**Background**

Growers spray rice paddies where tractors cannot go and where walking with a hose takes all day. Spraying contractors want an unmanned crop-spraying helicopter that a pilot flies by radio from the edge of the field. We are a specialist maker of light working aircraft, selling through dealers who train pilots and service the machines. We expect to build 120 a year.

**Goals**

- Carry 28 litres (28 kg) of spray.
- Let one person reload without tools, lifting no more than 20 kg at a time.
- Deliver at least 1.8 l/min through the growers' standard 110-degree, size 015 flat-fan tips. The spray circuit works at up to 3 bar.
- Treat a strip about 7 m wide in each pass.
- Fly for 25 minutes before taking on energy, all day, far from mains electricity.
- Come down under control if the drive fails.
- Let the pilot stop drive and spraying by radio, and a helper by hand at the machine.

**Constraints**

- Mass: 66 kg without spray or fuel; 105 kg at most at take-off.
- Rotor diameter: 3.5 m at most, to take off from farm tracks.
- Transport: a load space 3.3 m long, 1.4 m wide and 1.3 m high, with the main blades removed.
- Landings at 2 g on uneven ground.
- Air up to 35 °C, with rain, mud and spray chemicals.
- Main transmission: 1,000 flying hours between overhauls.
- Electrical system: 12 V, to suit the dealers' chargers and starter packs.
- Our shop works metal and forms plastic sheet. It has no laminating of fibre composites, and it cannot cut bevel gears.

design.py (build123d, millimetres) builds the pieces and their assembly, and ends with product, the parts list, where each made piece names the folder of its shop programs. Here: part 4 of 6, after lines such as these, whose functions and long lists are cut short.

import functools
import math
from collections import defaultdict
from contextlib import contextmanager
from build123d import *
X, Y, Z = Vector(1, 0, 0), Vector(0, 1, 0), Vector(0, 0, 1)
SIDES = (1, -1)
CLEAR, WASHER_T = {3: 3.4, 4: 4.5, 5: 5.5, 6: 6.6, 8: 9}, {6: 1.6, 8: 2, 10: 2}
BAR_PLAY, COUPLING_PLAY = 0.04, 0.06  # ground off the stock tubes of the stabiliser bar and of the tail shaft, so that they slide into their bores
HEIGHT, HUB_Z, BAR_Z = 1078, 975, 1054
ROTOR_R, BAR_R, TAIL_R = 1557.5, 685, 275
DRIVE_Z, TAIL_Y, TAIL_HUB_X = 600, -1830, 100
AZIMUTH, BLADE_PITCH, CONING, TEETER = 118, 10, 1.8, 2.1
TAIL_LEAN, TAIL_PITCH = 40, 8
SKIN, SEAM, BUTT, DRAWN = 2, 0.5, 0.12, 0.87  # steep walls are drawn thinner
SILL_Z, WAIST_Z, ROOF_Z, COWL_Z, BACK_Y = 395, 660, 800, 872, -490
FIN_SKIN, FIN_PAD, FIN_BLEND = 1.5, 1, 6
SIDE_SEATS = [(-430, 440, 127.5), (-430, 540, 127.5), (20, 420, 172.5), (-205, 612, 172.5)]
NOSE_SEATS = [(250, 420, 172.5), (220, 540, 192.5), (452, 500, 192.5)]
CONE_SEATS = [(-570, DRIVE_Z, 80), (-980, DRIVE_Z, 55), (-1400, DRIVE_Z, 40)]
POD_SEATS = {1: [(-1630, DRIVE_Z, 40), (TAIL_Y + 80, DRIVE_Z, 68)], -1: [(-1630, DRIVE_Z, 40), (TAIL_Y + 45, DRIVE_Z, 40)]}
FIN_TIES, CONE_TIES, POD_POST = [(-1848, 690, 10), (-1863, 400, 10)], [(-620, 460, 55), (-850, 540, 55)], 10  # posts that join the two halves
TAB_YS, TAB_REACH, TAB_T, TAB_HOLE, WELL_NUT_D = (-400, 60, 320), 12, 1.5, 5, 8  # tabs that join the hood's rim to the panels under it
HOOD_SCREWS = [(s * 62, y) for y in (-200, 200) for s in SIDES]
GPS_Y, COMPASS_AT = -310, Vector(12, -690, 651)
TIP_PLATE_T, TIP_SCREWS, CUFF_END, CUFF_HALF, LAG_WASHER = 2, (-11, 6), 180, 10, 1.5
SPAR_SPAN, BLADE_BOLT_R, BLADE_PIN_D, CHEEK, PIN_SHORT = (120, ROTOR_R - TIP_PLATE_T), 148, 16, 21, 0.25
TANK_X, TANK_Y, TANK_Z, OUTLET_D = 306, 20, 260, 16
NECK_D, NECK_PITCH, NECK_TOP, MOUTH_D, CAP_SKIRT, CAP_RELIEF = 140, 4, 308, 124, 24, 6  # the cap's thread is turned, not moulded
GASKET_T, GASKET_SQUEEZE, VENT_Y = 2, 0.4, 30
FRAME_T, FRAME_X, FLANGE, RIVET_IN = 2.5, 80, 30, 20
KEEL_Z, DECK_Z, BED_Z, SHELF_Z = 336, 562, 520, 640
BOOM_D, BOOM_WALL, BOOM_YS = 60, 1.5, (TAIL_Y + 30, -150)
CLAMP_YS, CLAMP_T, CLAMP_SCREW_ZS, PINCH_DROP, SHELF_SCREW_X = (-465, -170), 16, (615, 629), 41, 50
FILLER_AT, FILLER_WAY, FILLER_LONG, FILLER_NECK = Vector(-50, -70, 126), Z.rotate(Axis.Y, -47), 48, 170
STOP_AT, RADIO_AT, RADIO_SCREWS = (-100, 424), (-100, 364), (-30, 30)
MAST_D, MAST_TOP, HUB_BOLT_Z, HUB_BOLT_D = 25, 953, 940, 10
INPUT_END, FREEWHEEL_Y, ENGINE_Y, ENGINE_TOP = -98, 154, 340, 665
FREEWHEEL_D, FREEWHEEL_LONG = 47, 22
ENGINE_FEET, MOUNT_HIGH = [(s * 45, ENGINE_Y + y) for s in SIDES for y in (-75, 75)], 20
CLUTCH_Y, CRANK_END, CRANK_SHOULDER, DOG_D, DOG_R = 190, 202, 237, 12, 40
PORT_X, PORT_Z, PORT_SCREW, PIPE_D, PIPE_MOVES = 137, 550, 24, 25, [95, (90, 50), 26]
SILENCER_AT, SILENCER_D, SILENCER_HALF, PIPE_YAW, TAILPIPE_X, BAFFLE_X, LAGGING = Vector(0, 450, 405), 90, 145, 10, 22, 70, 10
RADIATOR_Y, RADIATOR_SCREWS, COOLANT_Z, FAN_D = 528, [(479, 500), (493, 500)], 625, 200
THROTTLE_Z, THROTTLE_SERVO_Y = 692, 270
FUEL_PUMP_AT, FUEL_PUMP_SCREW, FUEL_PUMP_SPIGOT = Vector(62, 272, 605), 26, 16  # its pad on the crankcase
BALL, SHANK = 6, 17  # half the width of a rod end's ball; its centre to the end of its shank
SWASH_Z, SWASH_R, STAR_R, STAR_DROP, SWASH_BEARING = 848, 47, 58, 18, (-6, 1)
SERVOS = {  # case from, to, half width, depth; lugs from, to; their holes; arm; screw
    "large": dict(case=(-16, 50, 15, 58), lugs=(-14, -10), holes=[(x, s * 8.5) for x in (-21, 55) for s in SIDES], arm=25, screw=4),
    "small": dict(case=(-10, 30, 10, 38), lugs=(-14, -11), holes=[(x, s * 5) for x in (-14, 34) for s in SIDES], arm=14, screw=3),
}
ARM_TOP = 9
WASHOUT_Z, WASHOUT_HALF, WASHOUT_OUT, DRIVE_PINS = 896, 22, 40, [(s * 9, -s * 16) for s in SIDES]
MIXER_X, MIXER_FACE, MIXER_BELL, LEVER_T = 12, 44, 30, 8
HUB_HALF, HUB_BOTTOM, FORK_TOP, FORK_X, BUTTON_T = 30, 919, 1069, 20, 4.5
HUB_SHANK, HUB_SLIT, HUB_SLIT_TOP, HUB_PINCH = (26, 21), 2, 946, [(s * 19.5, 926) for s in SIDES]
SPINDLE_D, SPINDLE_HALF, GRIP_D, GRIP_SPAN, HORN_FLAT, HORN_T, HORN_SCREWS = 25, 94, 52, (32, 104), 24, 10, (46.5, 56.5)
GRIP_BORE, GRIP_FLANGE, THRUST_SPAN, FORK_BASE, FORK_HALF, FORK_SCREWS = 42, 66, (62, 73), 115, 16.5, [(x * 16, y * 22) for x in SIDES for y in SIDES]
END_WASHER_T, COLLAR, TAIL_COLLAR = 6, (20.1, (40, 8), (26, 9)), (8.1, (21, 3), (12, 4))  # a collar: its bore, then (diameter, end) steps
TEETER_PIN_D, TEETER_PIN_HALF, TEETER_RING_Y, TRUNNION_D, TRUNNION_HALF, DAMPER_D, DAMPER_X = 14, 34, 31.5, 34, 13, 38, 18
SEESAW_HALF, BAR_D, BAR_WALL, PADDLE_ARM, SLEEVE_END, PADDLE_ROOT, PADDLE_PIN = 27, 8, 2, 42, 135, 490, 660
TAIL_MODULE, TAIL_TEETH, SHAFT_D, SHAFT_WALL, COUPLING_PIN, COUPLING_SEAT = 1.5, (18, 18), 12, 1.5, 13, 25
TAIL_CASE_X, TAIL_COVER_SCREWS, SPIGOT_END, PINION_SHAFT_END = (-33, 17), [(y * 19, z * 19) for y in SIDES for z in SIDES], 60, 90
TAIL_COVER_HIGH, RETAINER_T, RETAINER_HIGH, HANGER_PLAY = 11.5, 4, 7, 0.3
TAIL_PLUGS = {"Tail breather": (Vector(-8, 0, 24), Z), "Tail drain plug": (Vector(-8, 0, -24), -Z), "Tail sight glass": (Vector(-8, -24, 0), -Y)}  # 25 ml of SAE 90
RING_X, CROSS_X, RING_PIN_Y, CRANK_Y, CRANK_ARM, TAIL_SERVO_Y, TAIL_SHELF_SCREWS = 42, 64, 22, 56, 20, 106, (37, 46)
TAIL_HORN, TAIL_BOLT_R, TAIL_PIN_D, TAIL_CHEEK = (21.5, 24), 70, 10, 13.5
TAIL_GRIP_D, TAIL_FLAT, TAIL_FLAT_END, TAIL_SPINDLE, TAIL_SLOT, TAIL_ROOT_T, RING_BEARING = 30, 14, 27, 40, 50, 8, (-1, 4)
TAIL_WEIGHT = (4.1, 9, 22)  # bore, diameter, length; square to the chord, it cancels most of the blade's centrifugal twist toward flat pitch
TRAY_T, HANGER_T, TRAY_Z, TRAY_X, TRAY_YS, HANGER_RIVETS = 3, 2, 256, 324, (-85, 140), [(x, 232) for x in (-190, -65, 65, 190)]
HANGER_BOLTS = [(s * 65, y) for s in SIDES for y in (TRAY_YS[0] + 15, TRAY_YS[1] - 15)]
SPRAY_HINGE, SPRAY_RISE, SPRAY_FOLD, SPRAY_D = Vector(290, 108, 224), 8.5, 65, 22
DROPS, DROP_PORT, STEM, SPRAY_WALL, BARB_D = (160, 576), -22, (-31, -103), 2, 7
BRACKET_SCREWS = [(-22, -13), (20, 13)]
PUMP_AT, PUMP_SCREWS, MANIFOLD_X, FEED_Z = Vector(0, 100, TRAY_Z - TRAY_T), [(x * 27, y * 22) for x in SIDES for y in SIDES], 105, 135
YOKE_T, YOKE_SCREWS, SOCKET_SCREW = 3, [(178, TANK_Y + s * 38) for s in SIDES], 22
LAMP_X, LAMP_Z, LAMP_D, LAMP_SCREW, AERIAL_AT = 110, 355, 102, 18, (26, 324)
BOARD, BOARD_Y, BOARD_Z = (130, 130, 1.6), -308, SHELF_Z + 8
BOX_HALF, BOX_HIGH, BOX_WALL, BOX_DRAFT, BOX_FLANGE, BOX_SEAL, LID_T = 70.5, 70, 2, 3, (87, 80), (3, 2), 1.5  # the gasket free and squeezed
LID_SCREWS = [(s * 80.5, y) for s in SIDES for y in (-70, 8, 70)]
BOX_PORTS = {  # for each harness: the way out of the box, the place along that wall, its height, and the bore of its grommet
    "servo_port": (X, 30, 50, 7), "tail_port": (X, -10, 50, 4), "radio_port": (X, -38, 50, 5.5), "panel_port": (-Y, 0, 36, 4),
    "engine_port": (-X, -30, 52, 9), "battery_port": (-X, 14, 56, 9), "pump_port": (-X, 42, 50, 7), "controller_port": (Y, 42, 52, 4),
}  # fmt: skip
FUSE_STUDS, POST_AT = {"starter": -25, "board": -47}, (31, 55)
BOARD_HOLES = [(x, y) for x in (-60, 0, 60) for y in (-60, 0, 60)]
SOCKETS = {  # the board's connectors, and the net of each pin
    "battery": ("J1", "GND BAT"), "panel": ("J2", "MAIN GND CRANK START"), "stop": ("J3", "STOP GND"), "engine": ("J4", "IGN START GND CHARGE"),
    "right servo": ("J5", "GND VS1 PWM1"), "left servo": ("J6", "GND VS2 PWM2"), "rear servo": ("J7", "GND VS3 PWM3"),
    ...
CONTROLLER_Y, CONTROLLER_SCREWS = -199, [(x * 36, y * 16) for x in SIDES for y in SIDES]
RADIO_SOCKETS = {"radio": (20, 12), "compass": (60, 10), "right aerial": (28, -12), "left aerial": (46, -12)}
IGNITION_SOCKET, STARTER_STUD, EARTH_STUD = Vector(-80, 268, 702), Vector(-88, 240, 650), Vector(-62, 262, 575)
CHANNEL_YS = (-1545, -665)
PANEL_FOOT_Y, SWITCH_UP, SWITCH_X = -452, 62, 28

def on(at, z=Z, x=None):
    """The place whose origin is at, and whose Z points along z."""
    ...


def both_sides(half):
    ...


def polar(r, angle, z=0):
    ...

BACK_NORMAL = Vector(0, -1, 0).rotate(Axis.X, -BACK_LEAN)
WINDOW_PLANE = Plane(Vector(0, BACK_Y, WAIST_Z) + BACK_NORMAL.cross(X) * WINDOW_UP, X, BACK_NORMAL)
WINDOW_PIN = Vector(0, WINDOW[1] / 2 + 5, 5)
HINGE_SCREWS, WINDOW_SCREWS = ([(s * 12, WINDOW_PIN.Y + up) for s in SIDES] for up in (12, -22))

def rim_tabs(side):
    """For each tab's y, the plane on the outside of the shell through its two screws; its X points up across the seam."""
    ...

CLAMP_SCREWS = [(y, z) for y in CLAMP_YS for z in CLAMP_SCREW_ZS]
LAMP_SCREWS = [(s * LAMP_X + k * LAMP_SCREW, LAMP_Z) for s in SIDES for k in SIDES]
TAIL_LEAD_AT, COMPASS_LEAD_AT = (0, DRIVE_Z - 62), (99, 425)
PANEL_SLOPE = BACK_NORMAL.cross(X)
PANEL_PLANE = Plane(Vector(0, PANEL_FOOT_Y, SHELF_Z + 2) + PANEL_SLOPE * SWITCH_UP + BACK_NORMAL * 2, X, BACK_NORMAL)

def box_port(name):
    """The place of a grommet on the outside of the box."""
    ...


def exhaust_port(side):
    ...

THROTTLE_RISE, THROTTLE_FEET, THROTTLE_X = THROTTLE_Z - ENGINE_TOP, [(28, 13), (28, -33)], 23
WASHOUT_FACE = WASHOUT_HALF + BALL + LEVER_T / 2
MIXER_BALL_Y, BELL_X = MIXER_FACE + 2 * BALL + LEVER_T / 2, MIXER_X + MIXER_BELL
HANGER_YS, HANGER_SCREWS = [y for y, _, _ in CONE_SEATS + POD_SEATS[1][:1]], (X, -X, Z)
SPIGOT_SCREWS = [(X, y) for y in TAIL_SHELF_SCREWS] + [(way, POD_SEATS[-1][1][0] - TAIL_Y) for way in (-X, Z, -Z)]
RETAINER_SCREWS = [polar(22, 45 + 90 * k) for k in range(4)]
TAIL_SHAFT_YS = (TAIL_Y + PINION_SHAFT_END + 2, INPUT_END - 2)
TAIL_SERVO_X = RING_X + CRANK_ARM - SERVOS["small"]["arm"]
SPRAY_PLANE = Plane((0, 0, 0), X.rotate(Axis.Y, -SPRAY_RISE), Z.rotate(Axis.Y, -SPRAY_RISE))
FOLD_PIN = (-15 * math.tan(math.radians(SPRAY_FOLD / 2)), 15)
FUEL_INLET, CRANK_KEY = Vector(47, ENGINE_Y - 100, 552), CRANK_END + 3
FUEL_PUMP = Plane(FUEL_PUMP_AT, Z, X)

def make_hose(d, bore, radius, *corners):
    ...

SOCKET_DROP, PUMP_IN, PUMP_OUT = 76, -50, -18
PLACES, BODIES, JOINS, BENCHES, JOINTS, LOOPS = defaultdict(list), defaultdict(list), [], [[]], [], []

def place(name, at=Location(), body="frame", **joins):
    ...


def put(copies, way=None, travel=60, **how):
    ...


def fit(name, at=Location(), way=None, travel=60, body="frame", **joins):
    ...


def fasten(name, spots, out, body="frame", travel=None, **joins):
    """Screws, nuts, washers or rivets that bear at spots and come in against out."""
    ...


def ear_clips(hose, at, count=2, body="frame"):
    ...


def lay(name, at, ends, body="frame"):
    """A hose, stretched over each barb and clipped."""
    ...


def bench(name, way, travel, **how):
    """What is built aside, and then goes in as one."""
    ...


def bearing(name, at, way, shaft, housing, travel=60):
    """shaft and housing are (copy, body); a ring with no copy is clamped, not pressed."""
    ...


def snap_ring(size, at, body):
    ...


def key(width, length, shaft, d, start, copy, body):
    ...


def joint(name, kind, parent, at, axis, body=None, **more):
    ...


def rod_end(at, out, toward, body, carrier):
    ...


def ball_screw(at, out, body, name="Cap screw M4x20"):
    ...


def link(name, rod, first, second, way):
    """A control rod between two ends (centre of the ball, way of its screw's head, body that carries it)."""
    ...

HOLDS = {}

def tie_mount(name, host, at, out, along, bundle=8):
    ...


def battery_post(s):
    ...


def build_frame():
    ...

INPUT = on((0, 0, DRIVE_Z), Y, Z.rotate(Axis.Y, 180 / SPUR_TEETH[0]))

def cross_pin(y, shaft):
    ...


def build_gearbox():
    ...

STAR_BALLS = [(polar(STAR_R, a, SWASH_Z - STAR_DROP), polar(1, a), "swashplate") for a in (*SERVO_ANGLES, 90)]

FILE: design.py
def build_engine():
    shaft, crank, top = ("Input shaft-1", "input shaft"), Pos(0, ENGINE_Y, DRIVE_Z), Pos(0, ENGINE_Y, ENGINE_TOP)
    key(5, 18, INPUT, 17, FREEWHEEL_Y + 2, *shaft)
    freewheel, clutch = (INPUT * Pos(0, 0, y) for y in (FREEWHEEL_Y, CLUTCH_Y))
    sprags = put([place("Freewheel inner", freewheel, shaft[1], press=shaft[0]), place("Freewheel outer", freewheel, "clutch drum")], Y, 30)
    fit("End washer M5", freewheel * Pos(0, 0, FREEWHEEL_LONG), Y, 10, shaft[1])
    fasten("Cap screw M5x12", [(0, FREEWHEEL_Y + FREEWHEEL_LONG + 3, DRIVE_Z)], Y, shaft[1])
    key(5, 18, INPUT, FREEWHEEL_D, FREEWHEEL_Y + 2, sprags[1], "clutch drum")
    coupling = fit("Rubber coupling", freewheel, Y, 40, "clutch drum", press=sprags[1])
    with bench("engine", Y, 320):
        put([place("Engine", crank), place("Crankshaft", INPUT, "crankshaft")])
        put([place("Engine mount", Pos(x, y, BED_Z)) for x, y in ENGINE_FEET], -Z, 20)
        fit("Fuel pump", FUEL_PUMP.location, X, 20)
        fasten("Cap screw M6x16", [FUEL_PUMP.from_local_coords((s * FUEL_PUMP_SCREW, 0, 6)) for s in SIDES], X)
        key(6, 28, INPUT, 20, CRANK_KEY, "Crankshaft-1", "crankshaft")
        shoes = put([place("Clutch drum", clutch, "clutch drum", press=coupling), place("Clutch shoes", clutch, "crankshaft", press="Crankshaft-1")], -Y, 50)
        fasten("End washer M10", [(0, CRANK_END, DRIVE_Z)], -Y, "crankshaft", 45)
        fasten("Cap screw M10x25", [(0, CRANK_END - END_WASHER_T, DRIVE_Z)], -Y, "crankshaft", 60)
        joint("freewheel", "hinge", shaft[1], freewheel.position, Y, "clutch drum", holds_by=sprags)  # it overruns in autorotation
        joint("clutch", "hinge", "clutch drum", clutch.position, Y, "crankshaft", holds_by=shoes)  # it slips at idle
        servo, butterfly = (on((THROTTLE_X, y, THROTTLE_Z), X, Z) for y in (THROTTLE_SERVO_Y, ENGINE_Y))
        put([place("Throttle body", top, press="Engine-1"), place("Throttle butterfly", butterfly, "butterfly")], Z, 30)  # in a clamped rubber sleeve
        fit("Throttle bracket", Pos(0, THROTTLE_SERVO_Y, ENGINE_TOP), Z)
        fasten("Cap screw M4x10", [(x, THROTTLE_SERVO_Y + y, ENGINE_TOP + 2) for x, y in THROTTLE_FEET], Z)
        case = on(servo.position, X, -Y)
        put([place("Small servo", case), place("Small servo arm", servo, "throttle")], Z)
        put([place("Nut strip", case * Pos(x, 0, -16)) for x, _ in SERVOS["small"]["holes"][::2]], -X, 12)
        fasten("Cap screw M3x10", [(case * Pos(x, y, -11)).position for x, y in SERVOS["small"]["holes"]], X)
        joint("throttle", "hinge", "frame", servo.position, X, range=[-40, 40])
        joint("butterfly", "hinge", "frame", butterfly.position, X)
        ends = [((at * Pos(SERVOS["small"]["arm"], 0, ARM_TOP + BALL)).position, X, body) for at, body in ((servo, "throttle"), (butterfly, "butterfly"))]
        link("throttle rod", 50, *ends, X)
        for end in ends:
            ball_screw(*end)
        fit("Air filter", top * Pos(0, 0, 45), Z, 20, clamp="Throttle body-1")
    fasten("Cap screw M8x12", [(x, y, BED_Z - FRAME_T) for x, y in ENGINE_FEET], -Z, travel=60)
    fasten("Front hood post", [(x, y, BED_Z) for x, y in HOOD_SCREWS[2:]], Z, travel=280)
    fasten("Cap screw M4x12", [(x, y, BED_Z - FRAME_T) for x, y in HOOD_SCREWS[2:]], -Z, travel=60)
    put([place("Exhaust gasket", Pos(s * PORT_X, ENGINE_Y, PORT_Z)) for s in SIDES], -Z, 20)
    with bench("exhaust", -Z, 260):  # TIG welded
        shell = fit("Silencer shell", Pos(SILENCER_AT))
        for s in SIDES:
            fit("Baffle", on(SILENCER_AT + X * s * BAFFLE_X, X * s), X * s, 90, weld=shell)
            fit("Silencer end", on(SILENCER_AT + X * s * SILENCER_HALF, X * s), X * s, weld=shell)
            header = fit("Exhaust pipe", exhaust_port(s), -Y.rotate(Axis.Z, s * PIPE_YAW), weld=shell)
            fit("Exhaust flange", Pos(s * PORT_X, ENGINE_Y, PORT_Z - 4), Z, weld=header)
            fit("Tailpipe", on(SILENCER_AT + Vector(s * TAILPIPE_X, 0, -15), -Z), -Z, weld=shell)
    fasten("Cap screw M6x16", [(s * PORT_X + k * PORT_SCREW, ENGINE_Y, PORT_Z - 4) for s in SIDES for k in SIDES], -Z, travel=180)
    put([place("Silencer jacket", Pos(SILENCER_AT))], in_place="wound")
    hoses = put([place("Coolant hose", Pos(s * PORT_X, 0, COOLANT_Z), press=["Engine-1", "Radiator-1"]) for s in SIDES], Y, 30)
    fit("Radiator", Pos(0, RADIATOR_Y, DRIVE_Z), Y)
    for s in SIDES:
        fasten("Cap screw M5x12", [(s * (FRAME_X + FRAME_T), y, z) for y, z in RADIATOR_SCREWS], X * s)
    for s, hose in zip(SIDES, hoses):
        for y in (ENGINE_Y + 55, RADIATOR_Y - 28):
            put([place("Hose clip", on((s * PORT_X, y, COOLANT_Z), Y), crimp=hose)], in_place="opened")
    lay("Fuel delivery hose", Location(), ["Fuel pump-1", "Engine-1"])
    lay("Fuel hose", Location(), ["Fuel filter-1", "Fuel pump-1"])


TAIL = Vector(0, TAIL_Y, DRIVE_Z)
TAIL_ROTOR = on(TAIL, X, Z.rotate(Axis.X, -TAIL_LEAN))
TAIL_HUB = Plane(TAIL_ROTOR * Pos(0, 0, TAIL_HUB_X))
TAIL_GRIPS = [Plane(on(TAIL_HUB.origin, TAIL_HUB.x_dir * s, X) * Rot(0, 0, TAIL_PITCH)) for s in SIDES]


def build_tail_gearbox():
    case, pinion, shaft = ("Tail case-1", "frame"), ("Pinion shaft-1", "input shaft"), ("Tail rotor shaft-1", "tail rotor")
    quill, (_, right) = INPUT * Pos(0, 0, TAIL_Y), TAIL_CASE_X
    fit("Tail case", Pos(TAIL))
    with bench("tail rotor shaft", X, 60):
        fit("Tail rotor shaft", TAIL_ROTOR, body=shaft[1])
        key(3, 10, TAIL_ROTOR, 10, -21, *shaft)
        fit("Tail bevel wheel", TAIL_ROTOR * Rot(180, 0, 0), -X, 30, shaft[1], press=shaft[0])
        bearing("Bearing 6900", TAIL_ROTOR * Pos(0, 0, -30), -X, shaft, case)
        bearing("Bearing 6900", TAIL_ROTOR * Pos(0, 0, right), X, shaft, ("Tail cover-1", "frame"), 100)
    fit("Tail cover", on(TAIL + X * right, X), X, 100)
    fasten("Cap screw M3x10", [TAIL + Vector(right + 3, y, z) for y, z in TAIL_COVER_SCREWS], X)
    fit("Seal 10x18", on(TAIL + X * (right + TAIL_COVER_HIGH), -X), X, 100, press="Tail cover-1")
    with bench("pinion shaft", Y, 60):
        fit("Pinion shaft", quill, body=pinion[1])
        for y, way in ((27, -Y), (SPIGOT_END - 10, Y)):
            bearing("Bearing 6201", quill * Pos(0, 0, y), way, pinion, case)
        key(3, 10, quill, 10, 13, *pinion)
        fit("Tail bevel pinion", quill, -Y, 30, pinion[1], press=pinion[0])
    lid = on(TAIL + Y * SPIGOT_END, Y)
    fit("Bearing retainer", lid, Y)
    fasten("Cap screw M3x10", [(lid * Pos(p + Z * RETAINER_T)).position for p in RETAINER_SCREWS], Y)
    fit("Seal 12x22", on(TAIL + Y * (SPIGOT_END + RETAINER_HIGH), -Y), Y, 40, press="Bearing retainer-1")
    for name, (at, out) in TAIL_PLUGS.items():
        fasten(name, [TAIL + at], out)
    joint("tail rotor", "hinge", "frame", TAIL, X)


def grip_bearings(grip, at, names, stations, body, carrier, spindle):
    """A radial bearing inboard; a thrust bearing, the collar that backs it and a radial bearing outboard."""
    (inboard, thrust, collar, outboard), out = names, Plane(at).z_dir
    seats = [at * Pos(0, 0, z) for z in stations]
    bearing(inboard, seats[0], -out, (spindle, carrier), (grip, body))
    put([place(f"{thrust} outer", seats[1], body), place(f"{thrust} inner", seats[1], carrier)], out, 100)
    fit(collar, seats[2], out, 100, carrier)
    bearing(outboard, seats[3], out, (None, carrier), (grip, body), 100)


def build_tail_pitch():
    small, spin_ = SERVOS["small"], "tail rotor"
    key(3, 10, TAIL_ROTOR, 10, 47, "Tail rotor shaft-1", spin_)
    with bench("pitch slider", X, 80):
        fit("Pitch slider", TAIL_ROTOR, body="pitch slider")
        inboard, outboard = (TAIL + X * (RING_X + x) for x in RING_BEARING)
        with bench("pitch ring", -X, 20):
            ring = fit("Pitch ring", on(TAIL + X * RING_X, X, Y), body="pitch ring")
            bearing("Bearing 6802", on(inboard, X), X, ("Pitch slider-1", "pitch slider"), (ring, "pitch ring"))
            snap_ring("SB 24", on(outboard, X), "pitch ring")
        snap_ring("SW 15", on(inboard, -X), "pitch slider")
    fit("Tail servo shelf", Pos(TAIL), Y, 60)
    fasten("Cap screw M4x20", [TAIL + Vector(41, y, 0) for y in TAIL_SHELF_SCREWS], X)
    axle, pivot = TAIL + Vector(TAIL_SERVO_X, TAIL_SERVO_Y, 6), TAIL + Vector(RING_X, CRANK_Y, 5 + BALL)
    put([place("Small servo", on(axle, Z, Y)), place("Small servo arm", on(axle), "tail servo")], X)
    fasten("Cap screw M3x10", [axle + Vector(y, x, small["lugs"][0]) for x, y in small["holes"]], -Z)
    lever("Bellcrank", on(pivot), pivot, Z, "bellcrank", "frame")
    pin = TAIL + Vector(RING_X, RING_PIN_Y, 6.5)
    fit("Fork bush", Pos(pin), Z, 20, "pitch ring")
    fasten("Cap screw M4x20", [pin + Z * 9], Z, "pitch ring")
    joint("tail servo", "hinge", "frame", axle, Z, range=[-17, 18])
    joint("pitch slider", "slide", spin_, TAIL + X * CROSS_X, X)
    joint("pitch ring", "slide", "frame", TAIL + X * RING_X, X)
    LOOPS.append({"between": ["pitch ring", "pitch slider"], "at": list(TAIL + X * RING_X), "axis": list(X)})
    LOOPS.append({"between": ["bellcrank", "pitch ring"], "type": "slot", "at": list(pin + Z * 4.5), "axis": list(Z), "along": list(Y)})
    ends = [(axle + Vector(small["arm"], 0, ARM_TOP + BALL), Z, "tail servo"), (pivot + Vector(CRANK_ARM, 0, LEVER_T / 2 + BALL), Z, "bellcrank")]
    link("tail servo rod", 30, *ends, Z)
    for end in ends:
        ball_screw(*end)
    for k, (s, at) in enumerate(zip(SIDES, TAIL_GRIPS), 1):
        inner = (TAIL_HUB.from_local_coords((s * TAIL_HORN[0], s * TAIL_HORN[1], CROSS_X - TAIL_HUB_X)), TAIL_HUB.y_dir * s, "pitch slider")
        link(f"tail pitch rod {k}", 20, inner, horn_ball(at, k), inner[1])
        ball_screw(*inner)


def horn_ball(at, k):
    return (at.from_local_coords((0, -TAIL_HORN[1], TAIL_HORN[0])), -at.y_dir, f"tail grip {k}")


def panel_screws(s, seats, skin=SKIN):
    fasten("Button screw M4x8", [(s * (x + skin), y, z) for y, z, x in seats], X * s)


def build_tail_covers():
    skin = FIN_PAD + FIN_SKIN
    for s in SIDES:
        for y, z, x in CONE_SEATS:
            fasten(f"Boom post M4x{x - BOOM_D // 2}", [(s * BOOM_D / 2, y, z)], X * s)
        for name, back in ((f"Boom post M4x{POD_POST}", POD_POST), ("Rubber washer", 0)):
            fasten(name, [(s * (x - back), y, z) for y, z, x in POD_SEATS[s]], X * s)
    fit("Fin right", way=X, travel=150)
    panel_screws(1, POD_SEATS[1], skin)
    for name, pad in (("Rubber washer", FIN_PAD), ("Fin tie", 0)):
        fasten(name, [(x + pad, y, z) for y, z, x in FIN_TIES], -X)
    panel_screws(1, FIN_TIES, skin)
    fasten("Rubber washer", [(-x, y, z) for y, z, x in FIN_TIES], -X)
    fit("Fin left", way=-X, travel=150)
    panel_screws(-1, POD_SEATS[-1] + FIN_TIES, skin)
    fit("Tail cone right", way=X, travel=150)
    fasten("Panel post 110", [(x, y, z) for y, z, x in CONE_TIES], -X)
    panel_screws(1, CONE_SEATS + CONE_TIES)
    fit("Tail cone left", way=-X, travel=150)
    panel_screws(-1, CONE_SEATS + CONE_TIES)
    fit("Compass", Pos(COMPASS_AT), Z, 20, glue="Tail cone right-1")


def blade_bolt(pin, m, length, centre, out, cheek, body):
    """The hollow pin ends short of each cheek's face, so the bolt draws the cheeks onto the blade."""
    fit(pin, on(centre - out * (cheek - PIN_SHORT), out), out, length, body)
    for name, s in ((f"Cap screw M{m}x{length}", 1), (f"Lock nut M{m}", -1)):
        fasten(f"Washer M{m}", [centre + out * s * cheek], out * s, body, 2 * m)
        fasten(name, [centre + out * s * (cheek + WASHER_T[m])], out * s, body)


def build_tail_rotor():
    hub, shaft = TAIL_HUB, "tail rotor"
    with bench("tail hub", X, 40):
        fit("Tail hub", on(hub.origin, hub.x_dir, X), body=shaft)
        for k, at in enumerate(TAIL_GRIPS, 1):
            body, out = f"tail grip {k}", at.z_dir
            with bench(body, out, 40):
                grip = fit("Tail grip", at.location, body=body)
                grip_bearings(grip, at.location, ("Bearing 688", "Thrust AXK", "Tail thrust collar", "Bearing 608"), (12, 25, 29, TAIL_SPINDLE - 7), body, shaft, "Tail hub-1")
            fasten("Tail end washer", [hub.origin + out * TAIL_SPINDLE], out, shaft, 50)
            fasten("Cap screw M5x12", [hub.origin + out * (TAIL_SPINDLE + 3)], out, shaft, 60)
            eye = at.from_local_coords((0, 0, TAIL_BOLT_R))
            with bench(f"tail blade {k}", out, 35):
                tang = fit("Tail blade tang", at.location * Rot(0, 0, 180), body=body)
                fit("Tail blade", at.location * Rot(0, 0, 180), out, 70, body, overmould=tang)
                fasten("Tail blade bush", [eye - at.x_dir * TAIL_ROOT_T / 2], at.x_dir, body, press=tang)
            blade_bolt("Tail blade pin", 6, 40, eye, -at.x_dir, TAIL_CHEEK, body)
            joint(body, "hinge", shaft, hub.origin + out * TAIL_HORN[0], out)
    fasten("Pin 3x20", [hub.origin - hub.y_dir * 10], hub.y_dir, shaft, press="Tail rotor shaft-1")
    for k, at in enumerate(TAIL_GRIPS, 1):
        fit("Horn spacer", on(at.from_local_coords((0, -TAIL_FLAT, TAIL_HORN[0])), -at.y_dir), at.x_dir, 20, f"tail grip {k}")
        ball_screw(*horn_ball(at, k), "Cap screw M4x25")
        for name, x in (("Tail counterweight", TAIL_FLAT), ("Cap screw M4x30", TAIL_FLAT + TAIL_WEIGHT[2])):
            fasten(name, [at.from_local_coords((x, 0, TAIL_HORN[0]))], at.x_dir, f"tail grip {k}")


def lever(name, at, pivot, out, body, carrier):
    """A lever on a pivot bearing, whose inner ring one screw clamps to its carrier."""
    with bench(body, out, 30):
        arm = fit(name, at, body=body)
        bearing("Pivot bearing", on(pivot, out), out, (None, carrier), (arm, body), 20)
    ball_screw(pivot, out, carrier)
    joint(body, "hinge", carrier, pivot, out)


def build_tail():
    shaft, axis = ("Tail shaft-1", "input shaft"), Vector(0, 0, DRIVE_Z)
    put([place("Boom clamp", on(axis + Y * y, -Y)) for y in CLAMP_YS], Z, 110)
    for s in SIDES:
        fasten("Cap screw M5x12", [(s * (FRAME_X + FRAME_T), y, z) for y, z in CLAMP_SCREWS], X * s)
    fit("Coupling", INPUT * Pos(0, 0, INPUT_END - 1), -Y, 30, shaft[1])
    cross_pin(INPUT_END - 1 + COUPLING_PIN, "Input shaft-1")
    with bench("tail", -Y, 420):
        fit("Tail boom", Pos(axis), clamp=["Boom clamp-1", "Boom clamp-2"])
        for k, y in enumerate(HANGER_YS, 1):
            at = on(axis + Y * y, -Y)
            with bench(f"hanger {k}", -Y, y - TAIL_Y):
                hanger = fit("Hanger", at)
                bearing("Bearing 6002", at * Pos(0, 0, -2), -Y, (None, shaft[1]), (hanger, "frame"))
                fit("Shaft sleeve", at * Pos(0, 0, 7), -Y, 20, shaft[1], press=[f"Bearing 6002 inner-{k}", shaft[0]])  # the rubber takes up the raw tube's scatter
            fasten("Button screw M4x8", [axis + Y * y + Z * BOOM_D / 2], Z)
        with bench("tail drive", -Y, -TAIL_Y):
            build_tail_gearbox()
            rear = TAIL_SHAFT_YS[0] - 1
            fit("Coupling", INPUT * Pos(0, 0, rear), Y, 30, shaft[1])
            cross_pin(rear - COUPLING_PIN, "Pinion shaft-1")
            fit("Tail shaft", INPUT, Y, 30, shaft[1])
            cross_pin(rear + COUPLING_PIN, shaft[0])
        for way, y in SPIGOT_SCREWS[3:]:
            fasten("Button screw M4x8", [TAIL + Y * y + way * BOOM_D / 2], way)
    cross_pin(INPUT_END - 1 - COUPLING_PIN, shaft[0])
    fasten("Cap screw M5x25", [(13, y, DRIVE_Z - PINCH_DROP) for y in CLAMP_YS], X, travel=130)
    fit("Cable channel", Pos(axis), -Z, 20, glue="Tail boom-1")
    build_tail_pitch()


ROTOR = Plane((0, 0, 0), polar(1, AZIMUTH), Z)
HALVES = [Plane((0, 0, 0), ROTOR.x_dir * s, Z) for s in SIDES]  # one for each blade, which lies along its X
HUB = Vector(0, 0, HUB_Z)
TEETERED = Pos(HUB) * Location((0, 0, 0), tuple(ROTOR.y_dir), -TEETER)


def mixer_pivot(half):
    return (TEETERED * half.location * Pos(MIXER_X, -MIXER_FACE - BALL, 0)).position


def mixer_ball(half, x, k):
    return (mixer_pivot(half) + half.from_local_coords((x, -LEVER_T / 2 - BALL, 0)), -half.y_dir, f"mixer {k}")


def build_swashplate():
    centre = Vector(0, 0, SWASH_Z)
    joint("collective", "slide", "frame", centre, Z)
    joint("swashplate", "ball", "collective", centre, Z)
    joint("swash ring", "hinge", "swashplate", centre, -Z)
    joint("washout", "slide", "rotor", (0, 0, WASHOUT_Z), Z)
    with bench("swashplate", Z, 140):
        fit("Swash star", Pos(centre), body="swashplate")
        put([place("Swash race", Pos(centre), "swashplate", press="Swash star-1"), place("Swash ball", Pos(centre), "collective")], Z, 30)
        under, over = (centre + Z * z for z in SWASH_BEARING)
        with bench("swash ring", Z, 30):
            ring = fit("Swash ring", Pos(centre) * ROTOR.location, body="swash ring")
            bearing("Bearing 6810", Pos(under), -Z, ("Swash star-1", "swashplate"), (ring, "swash ring"))
            snap_ring("SB 65", on(under, -Z), "swash ring")
        snap_ring("SW 50", Pos(over), "swashplate")
    for ball in STAR_BALLS:
        ball_screw(*ball)
    fit("Washout block", Pos(0, 0, WASHOUT_Z) * ROTOR.location, Z, 90, "washout")
    for k, half in enumerate(HALVES, 1):
        arm, body, at = f"washout arm {k}", f"drive link {k}", half.offset(WASHOUT_Z)
        pivot, knee, foot = at.from_local_coords((0, WASHOUT_HALF + BALL)), at.from_local_coords((-SWASH_R, 0)), centre - half.x_dir * SWASH_R
        with bench(body, -half.x_dir, 70):
            block_ = fit("Drive link", on(knee, -half.y_dir, half.x_dir), body=body)
            bearing("Pivot bearing", on(knee, half.y_dir), half.y_dir, (None, arm), (block_, body), 20)
            fit("Rod M4x20", on(foot + Z * 29.5), -Z, 12, body)
            fasten("Thin nut M4", [knee - Z * 27], -Z, body)
            put(rod_end(foot, -half.x_dir, knee, body, "swash ring"), -Z, 12)
            beam = fit("Washout arm", at.location, half.y_dir, 20, arm)
            bearing("Pivot bearing", on(pivot, half.y_dir), half.y_dir, (None, "washout"), (beam, arm), 20)
            ball_screw(knee, -half.y_dir, arm)
        ball_screw(pivot, half.y_dir, "washout")
        ball_screw(foot, -half.x_dir, "swash ring")
        joint(arm, "hinge", "washout", pivot, half.y_dir)
        joint(body, "hinge", arm, knee, half.y_dir)
        LOOPS.append({"between": [body, "swash ring"], "type": "ball", "at": list(foot)})


def build_head():
    u, v, top = ROTOR.x_dir, ROTOR.y_dir, Vector(0, 0, BAR_Z)
    joint("teeter", "hinge", "rotor", HUB, v, range=[TEETER - 4.8, TEETER + 4.8], holds_by="load")
    joint("seesaw", "hinge", "rotor", top, u, range=[-8.4, 8.4], holds_by="load")
    joint("stabiliser", "hinge", "seesaw", top, v)
    with bench("hub", Z, 90):
        hub = fit("Rotor hub", ROTOR.location, body="rotor", clamp="Mast-1")
        fasten("Pin 5x45", [ROTOR.from_local_coords((x, y, HUB_BOTTOM + 12)) for x, y in DRIVE_PINS], -Z, "rotor", press=hub)
        for s in SIDES:
            fasten("Teeter bush", [HUB + v * s * HUB_HALF], v * s, "rotor", press=hub)
        spindle = fit("Spindle", TEETERED * on((0, 0, 0), u, v), Plane(TEETERED * ROTOR.location).x_dir, 130, "teeter")
        fit("Teeter pin", on(HUB, v), v, 70, "teeter", press=spindle)
        for s in SIDES:
            fasten("Shim 14", [HUB + v * s * (TEETER_RING_Y - 0.5)], v * s, "teeter")
            snap_ring("SW 14", on(HUB + v * s * TEETER_RING_Y, v * s), "teeter")
        for k, half in enumerate(HALVES, 1):
            body, arm = f"grip {k}", Plane(TEETERED * half.location)
            out, at = arm.x_dir, on(HUB, arm.x_dir, arm.z_dir) * Rot(0, 0, -BLADE_PITCH)
            bearing("Pivot bearing", on(top + half.x_dir * FORK_X, half.x_dir), half.x_dir, (None, "seesaw"), (hub, "rotor"), 20)
            fit("Damper", on(HUB + half.x_dir * DAMPER_X, half.x_dir), half.x_dir, 80, "rotor", press=hub)
            fit("Grip spacer", at * Pos(0, 0, HUB_HALF), out, 70, "teeter")
            with bench(body, out, 90):
                grip = fit("Blade grip", at, body=body)
                grip_bearings(grip, at, ("Bearing 6905", "Thrust 81105", "Thrust collar", "Bearing 6004"), (GRIP_SPAN[0], *THRUST_SPAN, SPINDLE_HALF - 12), body, "teeter", spindle)
            fasten("End washer M10", [HUB + out * SPINDLE_HALF], out, "teeter", 20)
            fasten("Cap screw M10x25", [HUB + out * (SPINDLE_HALF + END_WASHER_T)], out, "teeter", 40)
            fit("Blade fork", at, out, 20, body)
            fasten("Cap screw M6x25", [(at * Pos(x, y, FORK_BASE)).position for x, y in FORK_SCREWS], out, body, 80)
            fit("Pitch horn", arm.location * Rot(180, 0, 0), -arm.y_dir, 20, body)
            fasten("Cap screw M5x20", [arm.from_local_coords((x, -HORN_FLAT - HORN_T, 0)) for x in HORN_SCREWS], -arm.y_dir, body)
            joint(body, "hinge", "teeter", HUB + out * 60, -out)
            lever("Mixer", on(mixer_pivot(half), -half.y_dir, half.x_dir), mixer_pivot(half), -half.y_dir, f"mixer {k}", body)
    for name, s, travel in (("Hub bolt", 1, 55), ("Lock nut M8", -1, 14)):  # its ground shoulder lies in both shear planes
        fasten(name, [v * s * HUB_SHANK[1] + Z * HUB_BOLT_Z], v * s, "rotor", travel)
    fasten("Cap screw M6x40", [ROTOR.from_local_coords((x, HUB_SHANK[1], z)) for x, z in HUB_PINCH], v, "rotor")
    with bench("seesaw", Z, 40):
        fit("Seesaw", ROTOR.offset(BAR_Z).location, body="seesaw")
        for s in SIDES:
            bearing("Bearing 688", on(top + v * s * SEESAW_HALF, -v * s), v * s, (None, "stabiliser"), ("Seesaw-1", "seesaw"))
    fit("Stabiliser bar", ROTOR.offset(BAR_Z).location, v, BAR_R + 60, "stabiliser")
    for k, half in enumerate(HALVES, 1):
        at, out = half.offset(BAR_Z), half.y_dir
        ball_screw(top + half.x_dir * FORK_X, half.x_dir, "seesaw")
        pitch = [(Z * SWASH_Z - out * SWASH_R, -out, "swash ring"), mixer_ball(half, -MIXER_X, k)]
        link(f"pitch rod {k}", 107, *pitch, -out)
        for end in pitch:
            ball_screw(*end)
        ends = [mixer_ball(half, MIXER_BELL, k), (at.from_local_coords((BELL_X, -MIXER_BALL_Y)), half.x_dir, "seesaw")]
        link(f"mixer rod {k}", 59, *ends, half.x_dir - out)
        fit("Paddle arm", on(top + out * SEESAW_HALF, out, half.x_dir), out, BAR_R, "stabiliser")
        fit("Bar sleeve", on(top + out * (SEESAW_HALF + 11), out, Z), out, BAR_R, "stabiliser")
        fasten("Set screw M5x6", [top + out * y + Z * ((BAR_D - BAR_PLAY) / 2 + 6) for y in (SEESAW_HALF + 6, SLEEVE_END - 15)], Z, "stabiliser")
        fit("Paddle", on(top, out, -Z), out, 200, "stabiliser", glue="Stabiliser bar-1")
        fasten("Pin 3x14", [top + out * PADDLE_PIN - Z * 7], Z, "stabiliser", press="Stabiliser bar-1")
        ends += [(half.from_local_coords((WASHOUT_OUT, WASHOUT_FACE + BALL, WASHOUT_Z)), out, f"washout arm {k}"), (at.from_local_coords((PADDLE_ARM, SEESAW_HALF + 11 + BALL)), out, "stabiliser")]
        link(f"paddle rod {k}", 138, *ends[2:], out)
        for end in ends:
            ball_screw(*end)
    fit("Head button", ROTOR.offset(FORK_TOP).location, Z, 20, "rotor")
    fasten("Button screw M4x10", [u * s * FORK_X + Z * (FORK_TOP + BUTTON_T) for s in SIDES], Z, "rotor")


BOX = Pos(0, BOARD_Y, SHELF_Z + 2)


def close_board_box():
    under = BOX_HIGH + BOX_SEAL[1]
    fit("Box gasket", BOX * Pos(0, 0, BOX_HIGH), X, 180)
    fit("Box lid", BOX * Pos(0, 0, under), X, 180)
    for name, z, out in (("Cap screw M3x10", under + LID_T, Z), ("Lock nut M3", BOX_HIGH - BOX_WALL, -Z)):
        fasten(name, [(BOX * Pos(x, y, z)).position for x, y in LID_SCREWS], out)


def build_electrics():
    deck = SHELF_Z + 2
    with bench("avionics", Z, 60):
        fit("Avionics shelf", Pos(0, 0, SHELF_Z))
        fasten("Standoff M3x8", [(x, BOARD_Y + y, SHELF_Z) for x, y in BOARD_HOLES], Z, press="Avionics shelf-1")
        fit("Flight controller", Pos(0, CONTROLLER_Y, deck), Z)
        with bench("board box", Z, 20):
            box = fit("Board box", BOX, glue="Avionics shelf-1")  # bedded in sealant, which also closes round the standoffs
            for name, (*_, bore) in BOX_PORTS.items():
                port = Plane(BOX * box_port(name).location)
                grommet = fit(f"Sealing grommet {bore}", port.location, port.z_dir, 12, press=box)
                HOLDS[name] = {"by": grommet, "at": list(port.origin - port.z_dir * BOX_WALL / 2), "along": list(port.z_dir)}
        fit("Power board", Pos(0, BOARD_Y, BOARD_Z), Z, 80)
        fasten("Cap screw M3x8", [(x, BOARD_Y + y, BOARD_Z + BOARD[2]) for x, y in BOARD_HOLES], Z)
        fasten("Rear hood post", [(x, y, deck) for x, y in HOOD_SCREWS[:2]], Z)
        fasten("Button screw M4x8", [(x, CONTROLLER_Y + y, SHELF_Z) for x, y in CONTROLLER_SCREWS], -Z)
        fasten("Cap screw M4x12", [(x, y, SHELF_Z) for x, y in HOOD_SCREWS[:2]], -Z)
    fit("Switch panel", way=Z)
    fasten("Cap screw M4x12", [(s * SHELF_SCREW_X, y, deck + 2 * (y == CLAMP_YS[0])) for s in SIDES for y in CLAMP_YS], Z)
    for s, name in zip(SIDES, ("Start button", "Main switch")):
        fit(name, PANEL_PLANE.location * Pos(s * SWITCH_X, 0), -BACK_NORMAL, 20)
        fasten("Panel nut M6", [PANEL_PLANE.from_local_coords((s * SWITCH_X, 0))], BACK_NORMAL, travel=20)


def build_lamps():
    fit("Stop button", on((STOP_AT[0], BACK_Y - FRAME_T, STOP_AT[1]), -Y), -Y, 40)
    fasten("Panel nut M16", [(STOP_AT[0], BACK_Y, STOP_AT[1])], Y, travel=30)
    for s, colour in zip(SIDES, ("Amber", "Red")):
        at = on((s * LAMP_X, BACK_Y - FRAME_T, LAMP_Z), -Y)
        put([place("Lamp housing", at), place(f"{colour} lamp ring", at)], -Y)
        fit("Whip aerial", on((s * AERIAL_AT[0], BACK_Y - FRAME_T, AERIAL_AT[1]), -Y, X * s - Z), -Y)
    fasten("Cap screw M4x12", [(x, BACK_Y, z) for x, z in LAMP_SCREWS], Y)
    fasten("Lock nut M6", [(x, BACK_Y, z) for x, z in both_sides([AERIAL_AT])], Y, travel=20)


def tab_screw(tab, up):
    for name, lift in (("Rubber washer", 0), ("Button screw M4x12", FIN_PAD)):
        fasten(name, [tab.from_local_coords((up * TAB_REACH, 0, lift))], tab.z_dir)


def build_shell():
    for s, hand in zip(SIDES, ("right", "left")):
        for name, seats, toward in ((f"Side panel {hand}", SIDE_SEATS, -1), (f"Nose panel {hand}", NOSE_SEATS, 1)):
            with bench(name.lower(), FILLER_WAY if name == "Side panel left" else X * s, 220):
                fit(name)
                for tab in (tab for y, tab in rim_tabs(s).items() if y * toward > 0):
                    inside = on(tab.origin - tab.z_dir * (SKIN + FIN_PAD), -tab.z_dir, tab.x_dir)
                    with bench(f"tab {len(PLACES['Hood tab']) + 1}", -tab.z_dir, 20):
                        strip = fit("Hood tab", inside)
                        put([place("Well nut", inside * Pos(k * TAB_REACH, 0), press=strip) for k in SIDES], tab.z_dir, 12)
                    tab_screw(tab, -1)
            panel_screws(s, seats)
    fit("Fuel cap", PLACES["Filler neck"][0] * Pos(0, 0, FILLER_NECK), FILLER_WAY, 30)
    with bench("front hood", None, 0, path=[[0, 0, 24], [0, 260, 0], [0, 0, 400]]):
        fit("Hood front")
        fit("Air scoop", way=Z, glue="Hood front-1")
    with bench("rear hood", None, 0, path=[[0, 0, 24], [0, -260, 0], [0, 0, 400]]):
        fit("Hood rear")
        fit("GPS aerial", Pos(0, GPS_Y, ROOF_Z), Z)
        fasten("Thin nut M12", [(0, GPS_Y, ROOF_Z - SKIN)], -Z)
        fit("Window buffer", WINDOW_PLANE.location, BACK_NORMAL, glue="Hood rear-1")
        fit("Window", WINDOW_PLANE.offset(2).location, BACK_NORMAL, body="window")
        hinge = put([place("Hinge base", WINDOW_PLANE.location), place("Hinge leaf", WINDOW_PLANE.location, "window")], BACK_NORMAL)
        for spots, middle, body in ((HINGE_SCREWS, 0, "frame"), (WINDOW_SCREWS, 4, "window")):
            for name, s in (("Button screw M4x10", 1), ("Lock nut M4", -1)):
                fasten(name, [WINDOW_PLANE.from_local_coords((*at, middle + 2 * s)) for at in spots], BACK_NORMAL * s, body)
        joint("window", "hinge", "frame", WINDOW_PLANE.from_local_coords(WINDOW_PIN), -X, range=[0, 100], holds_by=hinge)
    for toward, name in zip(SIDES, ("Cowl front", "Cowl rear")):
        put([place(name)], path=[[0, toward * 15, 0], [0, toward * 20, 60], [0, toward * 300, 0]])
    fasten("Button screw M4x12", [(x, y, ROOF_Z + SKIN) for x, y in HOOD_SCREWS], Z)
    for s in SIDES:
        for tab in rim_tabs(s).values():
            tab_screw(tab, 1)


def build_spray_boom(s, hand):
    body, at = f"{hand} boom", Plane(Pos(s * SPRAY_HINGE.X, SPRAY_HINGE.Y, SPRAY_HINGE.Z) * Rot(0, 0, 90 - 90 * s) * SPRAY_PLANE.location)
    out, up, point = at.x_dir, at.z_dir, at.from_local_coords
    bracket = fit("Spray bracket", Pos(at.origin) * Rot(0, 0, 90 - 90 * s), -Z)
    fasten("Button screw M5x12", [(s * (SPRAY_HINGE.X + x), SPRAY_HINGE.Y + s * y, TRAY_Z) for x, y in BRACKET_SCREWS], Z)
    fasten("Pin 8x24", [point((FOLD_PIN[0], s * FOLD_PIN[1], SPRAY_D / 2 + 12))], -up, press=bracket)
    with bench(body, -up, 30):
        knuckle = fit("Spray knuckle", at.location, body=body)
        tube = fit("Spray boom", at.location, out, 40, body, glue=knuckle)
        tails = []
        for x in DROPS:
            fit("Drop block", at.location * Pos(x, 0), out, 460, body)
            fasten("Button screw M5x8", [point((x, 0, SPRAY_D / 2 + 6))], up, body)
            for k, name in ((-1, "Hose tail"), (1, "Hose tail" if x == DROPS[0] else "Port plug")):
                tails += fasten(name, [point((x + 14 * k, 0, DROP_PORT))], out * k, body)
            fit("Drop stem", on(point((x, 0, STEM[0])), -up), -up, 20, body)
            fit("Nozzle", on(point((x, 0, STEM[1])), up, -Y - X * 0.4), -up, 20, body)
        fit("Tube plug", on(point((DROPS[1] + 14, 0)), out), out, 20, body, press=tube)
        lay("Boom hose", on(point((sum(DROPS) / 2, 0)), up, X), tails[1:3], body)
        put([place("Hose strap", on(point((sum(DROPS) / 2, 0)), Y, out), body, tie=tube)], in_place="wound")
    fasten("Shim 10", [point((0, 0, -SPRAY_D / 2))], -up)
    for k in SIDES:  # rim to rim; their friction holds 6 N m, and braking at 0.5 g asks 0.9
        fit("Disc spring", on(point((0, 0, -SPRAY_D / 2 - 1.75)), up * k), -up, 14)
    fasten("Shoulder screw", [point((0, 0, -SPRAY_D / 2 - 3))], -up, travel=40)
    joint(body, "hinge", "frame", at.origin, up * s, range=[0, SPRAY_FOLD], holds_by=[bracket, knuckle])


def build_sprayer():
    under = TRAY_Z - TRAY_T
    with bench("sprayer", -Z, 340):
        fit("Sprayer tray")
        fasten("Clinch nut M5", [(x, y, under) for x, y in both_sides(YOKE_SCREWS)], -Z, press="Sprayer tray-1")
        for y, s in zip(TRAY_YS, SIDES):
            fit("Tray hanger", Pos(0, y, 0) * Rot(0, 0, 90 - 90 * s), -Y * s)
            fasten("Rivet 4x5", [(x, y - s * HANGER_T, z) for x, z in HANGER_RIVETS], -Y * s)
        fit("Pump", Pos(PUMP_AT), -Z)
        fasten("Button screw M4x10", [(x, PUMP_AT.Y + y, TRAY_Z) for x, y in PUMP_SCREWS], Z)
        ports = [Pos(PUMP_AT + Z * z) for z in (PUMP_OUT, PUMP_IN)]  # the delivery, and the relief valve's return to the suction side
        hoses = put([place("Pump hose", at, press=["Pump-1", "Manifold-1"]) for at in ports], X, 20)
        fit("Manifold", Pos(PUMP_AT + X * MANIFOLD_X), X, 20)
        for hose, at in zip(hoses, ports):
            ear_clips(hose, at)
        fasten("Button screw M5x12", [(MANIFOLD_X, PUMP_AT.Y, TRAY_Z)], Z)
        tie_mount("tray", "Sprayer tray-1", (-8, -40, TRAY_Z), Z, Y, 5)
        for s, hand in zip(SIDES, ("right", "left")):
            socket = fit("Tank socket", on((s * TANK_X, TANK_Y, under), Z, -X * s), -Z)
            fasten("Button screw M4x12", [(s * TANK_X, TANK_Y + k * SOCKET_SCREW, TRAY_Z) for k in SIDES], Z)
            fasten("Tank pad", [(s * (TANK_X - 8), TANK_Y + y, TRAY_Z) for y in (-70, 52)], Z, glue="Sprayer tray-1")
            lay(f"Suction hose {hand}", Location(), [socket, "Pump-1"])
    fasten("Button screw M5x10", [(x, y, KEEL_Z - HANGER_T) for x, y in HANGER_BOLTS], -Z)
    for s, hand in zip(SIDES, ("right", "left")):
        build_spray_boom(s, hand)

def build_tanks():
    for k, s in enumerate(SIDES, 1):
        at = Pos(s * TANK_X, TANK_Y, TANK_Z)
        with bench(f"tank {k}", None, 0, path=[[0, 0, 30], [s * 220, 0, 0]]):
            tank = fit("Spray tank", at)
            fit("Tank outlet", at, Z, NECK_TOP + 40, weld=tank, press=f"Tank socket-{k}")  # spin welded to the tank; it plugs by hand into the socket's O-ring
            fit("Tank neck", at, Z, 20, weld=tank)
            fit("Tank yoke", on((0, TANK_Y, 0), Z, X * s), Z, 60)
            gasket = at * Pos(0, 0, NECK_TOP - GASKET_SQUEEZE)
            fit("Cap gasket", gasket, Z, 10)
            cap = fit("Tank cap", gasket * Pos(0, 0, GASKET_T), Z, 30)
            fit("Vent valve", gasket * Pos(0, VENT_Y, GASKET_T), Z, 10, press=cap)
        for toward, (x, y) in zip(SIDES, YOKE_SCREWS):
            put([place("Thumb screw M5x10", Pos(s * x, y, TRAY_Z + YOKE_T))], path=[[0, 0, 45], [0, toward * 160, 0], [s * 260, 0, 0]])


def build_blades():
    for k, half in enumerate(HALVES, 1):
        body, grip = f"blade {k}", f"grip {k}"
        at = Plane(TEETERED * half.location * Rot(-BLADE_PITCH, 0, 0) * Pos(BLADE_BOLT_R, 0) * Rot(0, -CONING, 0) * Pos(-BLADE_BOLT_R, 0))
        bolt = at.from_local_coords((BLADE_BOLT_R, 0, 0))
        with bench(body, at.x_dir, 50):
            spar = fit("Blade spar", at.location, body=body)
            core = fit("Blade core", at.location, at.y_dir, 20, body, glue=spar)
            upper = fit("Blade upper skin", at.location, at.z_dir, 20, body, glue=[spar, core])
            fit("Blade lower skin", at.location, -at.z_dir, 20, body, glue=[spar, core, upper])  # once cured, the trailing edge and the root end are sanded round and touched up
            cuff = fit("Blade cuff", at.location, -at.x_dir, 70, body, glue=spar)
            washers = [fit("Lag washer", on(bolt + at.z_dir * s * CUFF_HALF, at.z_dir * s), at.z_dir * s, 10, body, glue=cuff) for s in SIDES]
            fit("Tip plate", at.location, at.x_dir, 10, body)
            fasten("Button screw M4x10", [at.from_local_coords((ROTOR_R, y, 0)) for y in TIP_SCREWS], at.x_dir, body)
        blade_bolt("Blade pin", 10, 60, bolt, at.z_dir, CHEEK, grip)  # at 25 N m it squeezes the fork with 12 kN, and 30 N m of friction damp the lag
        joint(f"lag {k}", "hinge", grip, bolt, at.z_dir, body, range=[-7, 7], holds_by=[f"Blade fork-{k}", washers[0]])


for station in (build_frame, build_gearbox, build_engine, build_tail, build_swashplate, build_electrics, build_tail_covers, build_tail_rotor, build_lamps, build_sprayer, close_board_box, build_head, build_shell, build_tanks, build_blades):
    station()


def coolant_hose():
    return make_hose(22, 16, 0, (0, ENGINE_Y + 50, 0), (0, RADIATOR_Y - 16, 0))


def copies(name, shape):
    return [at * shape for at in PLACES[name]]


# Rails
#   BAT   battery, 12 V 7 Ah, fused on its plus post: starter motor (50 A slow fuse, 60 A for seconds, 6 mm2) and power board (20 A, AWG12);
#         the generator's two 9 A windings charge it, one through J4 and one back through the starter lead
#   +12V  behind the main switch, 13 A: three swash servos (1.5 A each, 5 A peak, J5-J7), throttle and tail servo (0.6 A, 3 A peak, J8, J9),
#         lamps (0.7 A, J11, J12), radio (J14) and flight controller (J15), each on its own fuse; a servo holds its driver and position sensor
#   RUN   6 A: ignition and starter relay (J4), pump (3.75 A, J10). Each of three cuts it, and so stops engine and pump: the stop button (J3),
#         the radio by its own KILL wire (J14), and the processor on the flight controller's command
#   +5V   regulator on the board, 0.1 A: logic and the rotor speed sensor (J13)


def end(copy, by, at, out, **more):
    return {"on": copy, "by": by, "at": list(Vector(at)), "out": list(out), **{k: list(v) if isinstance(v, Vector) else v for k, v in more.items()}}


def lead(name, number, at, out, by="lead"):
    """The wires that a unit comes with, or its socket; at and out are in the unit's own frame."""
    unit = Plane(PLACES[name][number - 1])
    return end(f"{name}-{number}", by, unit.from_local_coords(at), unit.from_local_coords(out) - unit.origin)


def header(ref):
    """A socket of the power board; its plug goes on once the wires are through the box's grommet."""
    return {"board": "Power board-1", "ref": ref, "fitted_in_place": True, "keyed": "by the length and label of its branch"}


def taped(copy, at, along):
    return {"by": "tape", "on": copy, "at": list(at), "along": list(along)}


def run(*via, cover="braid"):
    return {"via": [list(step) if isinstance(step, tuple) else step for step in via], **({"cover": cover} if cover else {})}


def in_box(port, **lengths):
    """The bare tails from a grommet to the board's sockets."""
    return [run(ref, length, port, cover=None) for ref, length in lengths.items()]


def harness(name, after, units, runs, holds=(), ends=(), **more):
    """units: for each socket of the power board, its far end, wire size and current."""
    ends, wires = dict(ends), more.pop("wires", [])
    for socket, (far, size, amps) in units.items():
        (ref, nets), unit = SOCKETS[socket], socket.replace(" ", "_")
        ends |= {ref: header(ref), unit: far}
        for pin, net in enumerate(nets.split(), 1):
            signal = net.startswith(("PWM", "CAN", "RPM", "START", "KILL"))
            colour = "black" if net == "GND" else {"CANL": "green", "KILL": "white", "CHARGE": "orange", "AMBER": "blue", "RED": "blue"}.get(net, "yellow" if signal else "red")
            wires.append([net, f"{ref}.{pin}", f"{unit}.{pin}", f"{size} silicone {colour}", 0.05 if signal else amps])
    mounts = {step: HOLDS[step] for way in runs for step in way["via"] if isinstance(step, str) and step in HOLDS}
    return {"name": name, "after": after, "ends": ends, "holds": mounts | dict(holds), "runs": runs, "wires": wires, **more}


def radio_socket(name, by):
    x, z = RADIO_SOCKETS[name]
    return end("Radio-1", by, (FRAME_X + FRAME_T + x, RADIO_AT[0] - 49, RADIO_AT[1] + z), -Y, keyed="by a coloured ring")


def fuse_stud(name):
    return end("Fuse block-1", "ring M5", battery_post(-1) + Vector(0, FUSE_STUDS[name], 12), -X, row=Z)


def feed_hose(s, hand, length):
    tail = Plane(PLACES["Hose tail"][0 if s > 0 else 3])
    ends = {"tee": end("Manifold-1", "fitting", (MANIFOLD_X + s * 24, PUMP_AT.Y, FEED_Z), X * s), "drop": end(f"Hose tail-{1 if s > 0 else 4}", "fitting", tail.from_local_coords((0, 0, 19)), tail.z_dir)}
    sag = [(0, 100, 124)] * (s < 0) + [(s * 250, 102, 158)]
    hose = {"kind": "yellow rubber hose 10x6 with crimped ferrules", "d": 10, "from": "tee", "to": "drop"}
    return harness(f"Feed hose {hand}", "Shoulder screw-2", {}, [run("tee", length, *sag, "drop", cover="yellow sleeve")], ends=ends, cables=[hose])


def aerial_lead(k, hand, *via):
    ends = {"aerial": lead("Whip aerial", k, (0, 0, -14), -Z, "SMA"), "radio": radio_socket(f"{hand} aerial", "SMA")}
    return harness(f"Aerial {hand}", AERIAL_NUT, {}, [run("aerial", *via, "radio", cover=None)], ends=ends, cables=[{"kind": "coax", "d": 2.5, "from": "aerial", "to": "radio"}])


AERIAL_NUT = f"Lock nut M6-{len(PLACES['Lock nut M6'])}"
SERVO_LEADS = [lead("Swash servo", k, (17, 0, -SERVOS["large"]["case"][3]), -Z) for k in (1, 2, 3)]
SMALL_LEADS = [lead("Small servo", k, (SERVOS["small"]["case"][1], 0, -31), X) for k in (1, 2)]
BOOM_TAPES = {name: taped("Tail boom-1", (0, y, DRIVE_Z - BOOM_D / 2 - 3.8), -Y) for name, y in (("root", CHANNEL_YS[1] + 25), ("tip", CHANNEL_YS[0] - 25))}
SWITCH_TAGS = [PANEL_PLANE.from_local_coords(at) for at in ((-SWITCH_X, 0, -18.1), (SWITCH_X, 0, -19.1))]

HARNESSES = [
    harness(
        "Right servos",
        "Start button-1",
        {"right servo": (SERVO_LEADS[0], "AWG20", 1.5), "rear servo": (SERVO_LEADS[2], "AWG20", 1.5), "throttle": (SMALL_LEADS[0], "AWG22", 0.6)},
        [
            *in_box("servo_port", J5=48, J7=44, J8=56),
            run("servo_port", 108, (98, -250, 698), "aft"),
            run("aft", 130, (45, -172, 735), "rear_servo"),
            run("aft", 175, (58, -100, 718), "right_deck"),
            run("right_deck", 195, (112, -8, 724), (140, 45, 724), (138, 76, 735), "right_servo"),
            run("right_deck", 310, (112, -8, 716), (108, 90, 708), "fore"),
            run("fore", 90, "throttle"),
        ],
        {"aft": taped("Rear hood post-1", (72, -200, 706), Y), "fore": taped("Front hood post-1", (62, 208.6, 700), -X)},
    ),
    harness(
        "Engine",
        "Start button-1",
        {"left servo": (SERVO_LEADS[1], "AWG20", 1.5), "speed": (lead("Speed sensor", 1, (0, 0, 18), Z), "AWG24", 0.02), "engine": (end("Engine-1", "Deutsch 4", IGNITION_SOCKET, Z, row=X), "AWG16", 9)},
        [
            *in_box("engine_port", J6=50, J4=46, J13=60),
            run("engine_port", 118, (-104, -250, 700), "aft"),
            run("aft", 168, (-58, -88, 726), "left_deck"),
            run("left_deck", 195, (-112, -8, 727), (-140, 45, 724), (-138, 76, 735), "left_servo"),
            run("left_deck", 232, (-112, -8, 712), (-116, 60, 698), (-112, 105, 675), "speed"),
            run("left_deck", 298, (-112, -8, 716), (-116, 60, 710), "fore"),
            run("fore", 85, "engine"),
        ],
        {"aft": taped("Rear hood post-2", (-72, -200, 706), Y), "fore": taped("Front hood post-2", (-72, 200, 752), Y)},
    ),
    harness(
        "Tail servo",
        "Start button-1",
        {"tail servo": (SMALL_LEADS[1], "AWG22", 0.6)},
        [
            *in_box("tail_port", J9=50),
            run("tail_port", 102, (94, -326, 670), "tail_upper", 410, (81, -330, 565), (10, -440, 536), (0, -491, 538), "root"),
            run("root", 930, "tip") | {"in": "Cable channel-1"},
            run("tip", 140, (24, -1650, 572), "tail_servo"),
        ],
        BOOM_TAPES,
    ),
    harness(
        "Radio and amber lamp",
        AERIAL_NUT,
        {"radio": (radio_socket("radio", "M8 5"), "AWG24", 0.25), "amber lamp": (lead("Lamp housing", 1, (0, 0, -6), -Z, "JST XH 2"), "AWG22", 0.35)},
        [
            run("J14", 55, "radio_port", cover="twisted"),
            *in_box("radio_port", J11=50),
            run("radio_port", 118, (97, -364, 672), "right_upper"),
            run("right_upper", 124, "right_middle", 112, "right_lower"),
            run("right_lower", 115, (100, -425, 350), "amber_lamp"),
            run("right_lower", 140, (95, -370, 362), "radio_lead", 102, "radio"),
        ],
    ),
    harness(
        "Pump, stop and red lamp",
        "Shoulder screw-2",
        {"pump": (end("Pump-1", "Superseal 2", PUMP_AT + Vector(0, -36, -26), -Y, row=X), "AWG18", 3.75), "stop": (lead("Stop button", 1, (0, 0, -28), -Z), "AWG22", 0.02), "red lamp": (lead("Lamp housing", 2, (0, 0, -6), -Z, "JST XH 2"), "AWG22", 0.35)},
        [
            *in_box("pump_port", J10=46, J3=50, J12=60),
            run("pump_port", 118, (-99, -368, 672), "left_upper"),
            run("left_upper", 124, "left_middle", 112, "left_lower", 115, (-100, -425, 350), "red_lamp"),
            run("left_upper", 280, (-90, -385, 490), (-70, -350, 430), "left_inner"),
            run("left_middle", 128, (-97, -412, 432), "stop"),
            run("left_inner", 360, (-25, -225, 415), (0, -195, 338), (0, -150, 294), (0, -86, 288), "tray", 118, (-35, 0, 250), "pump"),
        ],
    ),
    harness(
        "Battery",
        "Start button-1",
        {},
        [
            run("starter_fuse", 86, "fork", cover=None),
            run("board_fuse", 88, "fork", cover=None),
            run("minus", 138, (-10, -325, 470), "fork", cover=None),
            run("fork", 232, (-62, -300, 555), (-81, -215, 540), "starter_aft", 170, (-94, -90, 546), "starter_middle", 137, "starter_fore"),
            run("fork", 112, (-81, -328, 566), "feed", 112, (-102, -322, 675), "battery_port"),
            *in_box("battery_port", J1=40),
            run("starter_fore", 160, (-96, 215, 575), "starter", cover=None),
            run("starter_fore", 130, (-85, 200, 570), "earth", cover=None),
        ],
        {},
        {
            **{f"{name}_fuse": fuse_stud(name) for name in FUSE_STUDS},
            "minus": end("Battery-1", "ring M5", battery_post(1), -X, row=Z),
            "J1": header("J1"),
            "starter": end("Engine-1", "ring M5", STARTER_STUD, -Z, row=-Y),
            "earth": end("Engine-1", "ring M5", EARTH_STUD, -Y, row=-X),
        },
        wires=[
            ["STARTER", "starter_fuse.1", "starter.1", "6 mm2 silicone red", 9],  # 60 A for the seconds of a start; the charge that flows back stands here
            ["GND", "minus.1", "earth.1", "6 mm2 silicone black", 9],
            ["BAT", "board_fuse.1", "J1.2", "AWG12 silicone red", 13],
            ["GND", "minus.1", "J1.1", "AWG12 silicone black", 13],
        ],
    ),
    harness(
        "Switch panel",
        "Panel nut M6-2",
        {},
        [*in_box("panel_port", J2=46), run("panel_port", 50, "main", cover=None), run("panel_port", 50, "start", cover=None)],
        {},
        {"J2": header("J2"), "main": end("Main switch-1", "solder", SWITCH_TAGS[0], -PANEL_SLOPE, row=X, pitch=4.7), "start": end("Start button-1", "solder", SWITCH_TAGS[1], -PANEL_SLOPE, row=X, pitch=4)},
        wires=[[net, f"J2.{pin}", tag, f"AWG24 silicone {colour}", 0.4] for pin, net, tag, colour in zip((1, 2, 3, 4), SOCKETS["panel"][1].split(), ("main.1", "main.2", "start.1", "start.2"), ("white", "black", "red", "yellow"))],
    ),
    harness("Flight controller", "Start button-1", {"controller": (end("Flight controller-1", "Micro-Fit 2x2", (-20, CONTROLLER_Y, SHELF_Z + 40), Z, row=X), "AWG24", 0.35)}, [run("J15", 60, "controller_port", 78, (-38, -208, 712), "controller", cover="twisted")]),
    harness(
        "GPS",
        "Start button-1",
        {},
        [run("controller", 200, (30, -235, 755), (15, -285, 742), "aerial", cover=None)],
        ends={"controller": end("Flight controller-1", "SMA", (20, CONTROLLER_Y, SHELF_Z + 40), Z), "aerial": lead("GPS aerial", 1, (0, 0, -12), -Z)},
        cables=[{"kind": "coax", "d": 2.5, "from": "controller", "to": "aerial"}],
    ),
    harness(
        "Compass",
        AERIAL_NUT,
        {},
        [run("compass", 715, (50, -660, 668), (90, -600, 610), (108, -560, 540), (102, -535, 450), (COMPASS_LEAD_AT[0], BACK_Y, COMPASS_LEAD_AT[1]), (118, -420, 405), (140, -320, 378), "radio", cover="conduit 7")],
        ends={"compass": lead("Compass", 1, (8, 0, 7), X), "radio": radio_socket("compass", "M8 4")},
        cables=[{"kind": "4x0.25 screened cable", "d": 5.3, "from": "compass", "to": "radio", "cores": [[net, str(pin), str(pin), colour, 0.05] for pin, (net, colour) in enumerate((("5V", "brown"), ("A", "white"), ("0V", "blue"), ("B", "black")), 1)]}],
    ),
    aerial_lead(1, "right", 195, (60, -420, 322), (92, -360, 338), "right_aerial", 145),
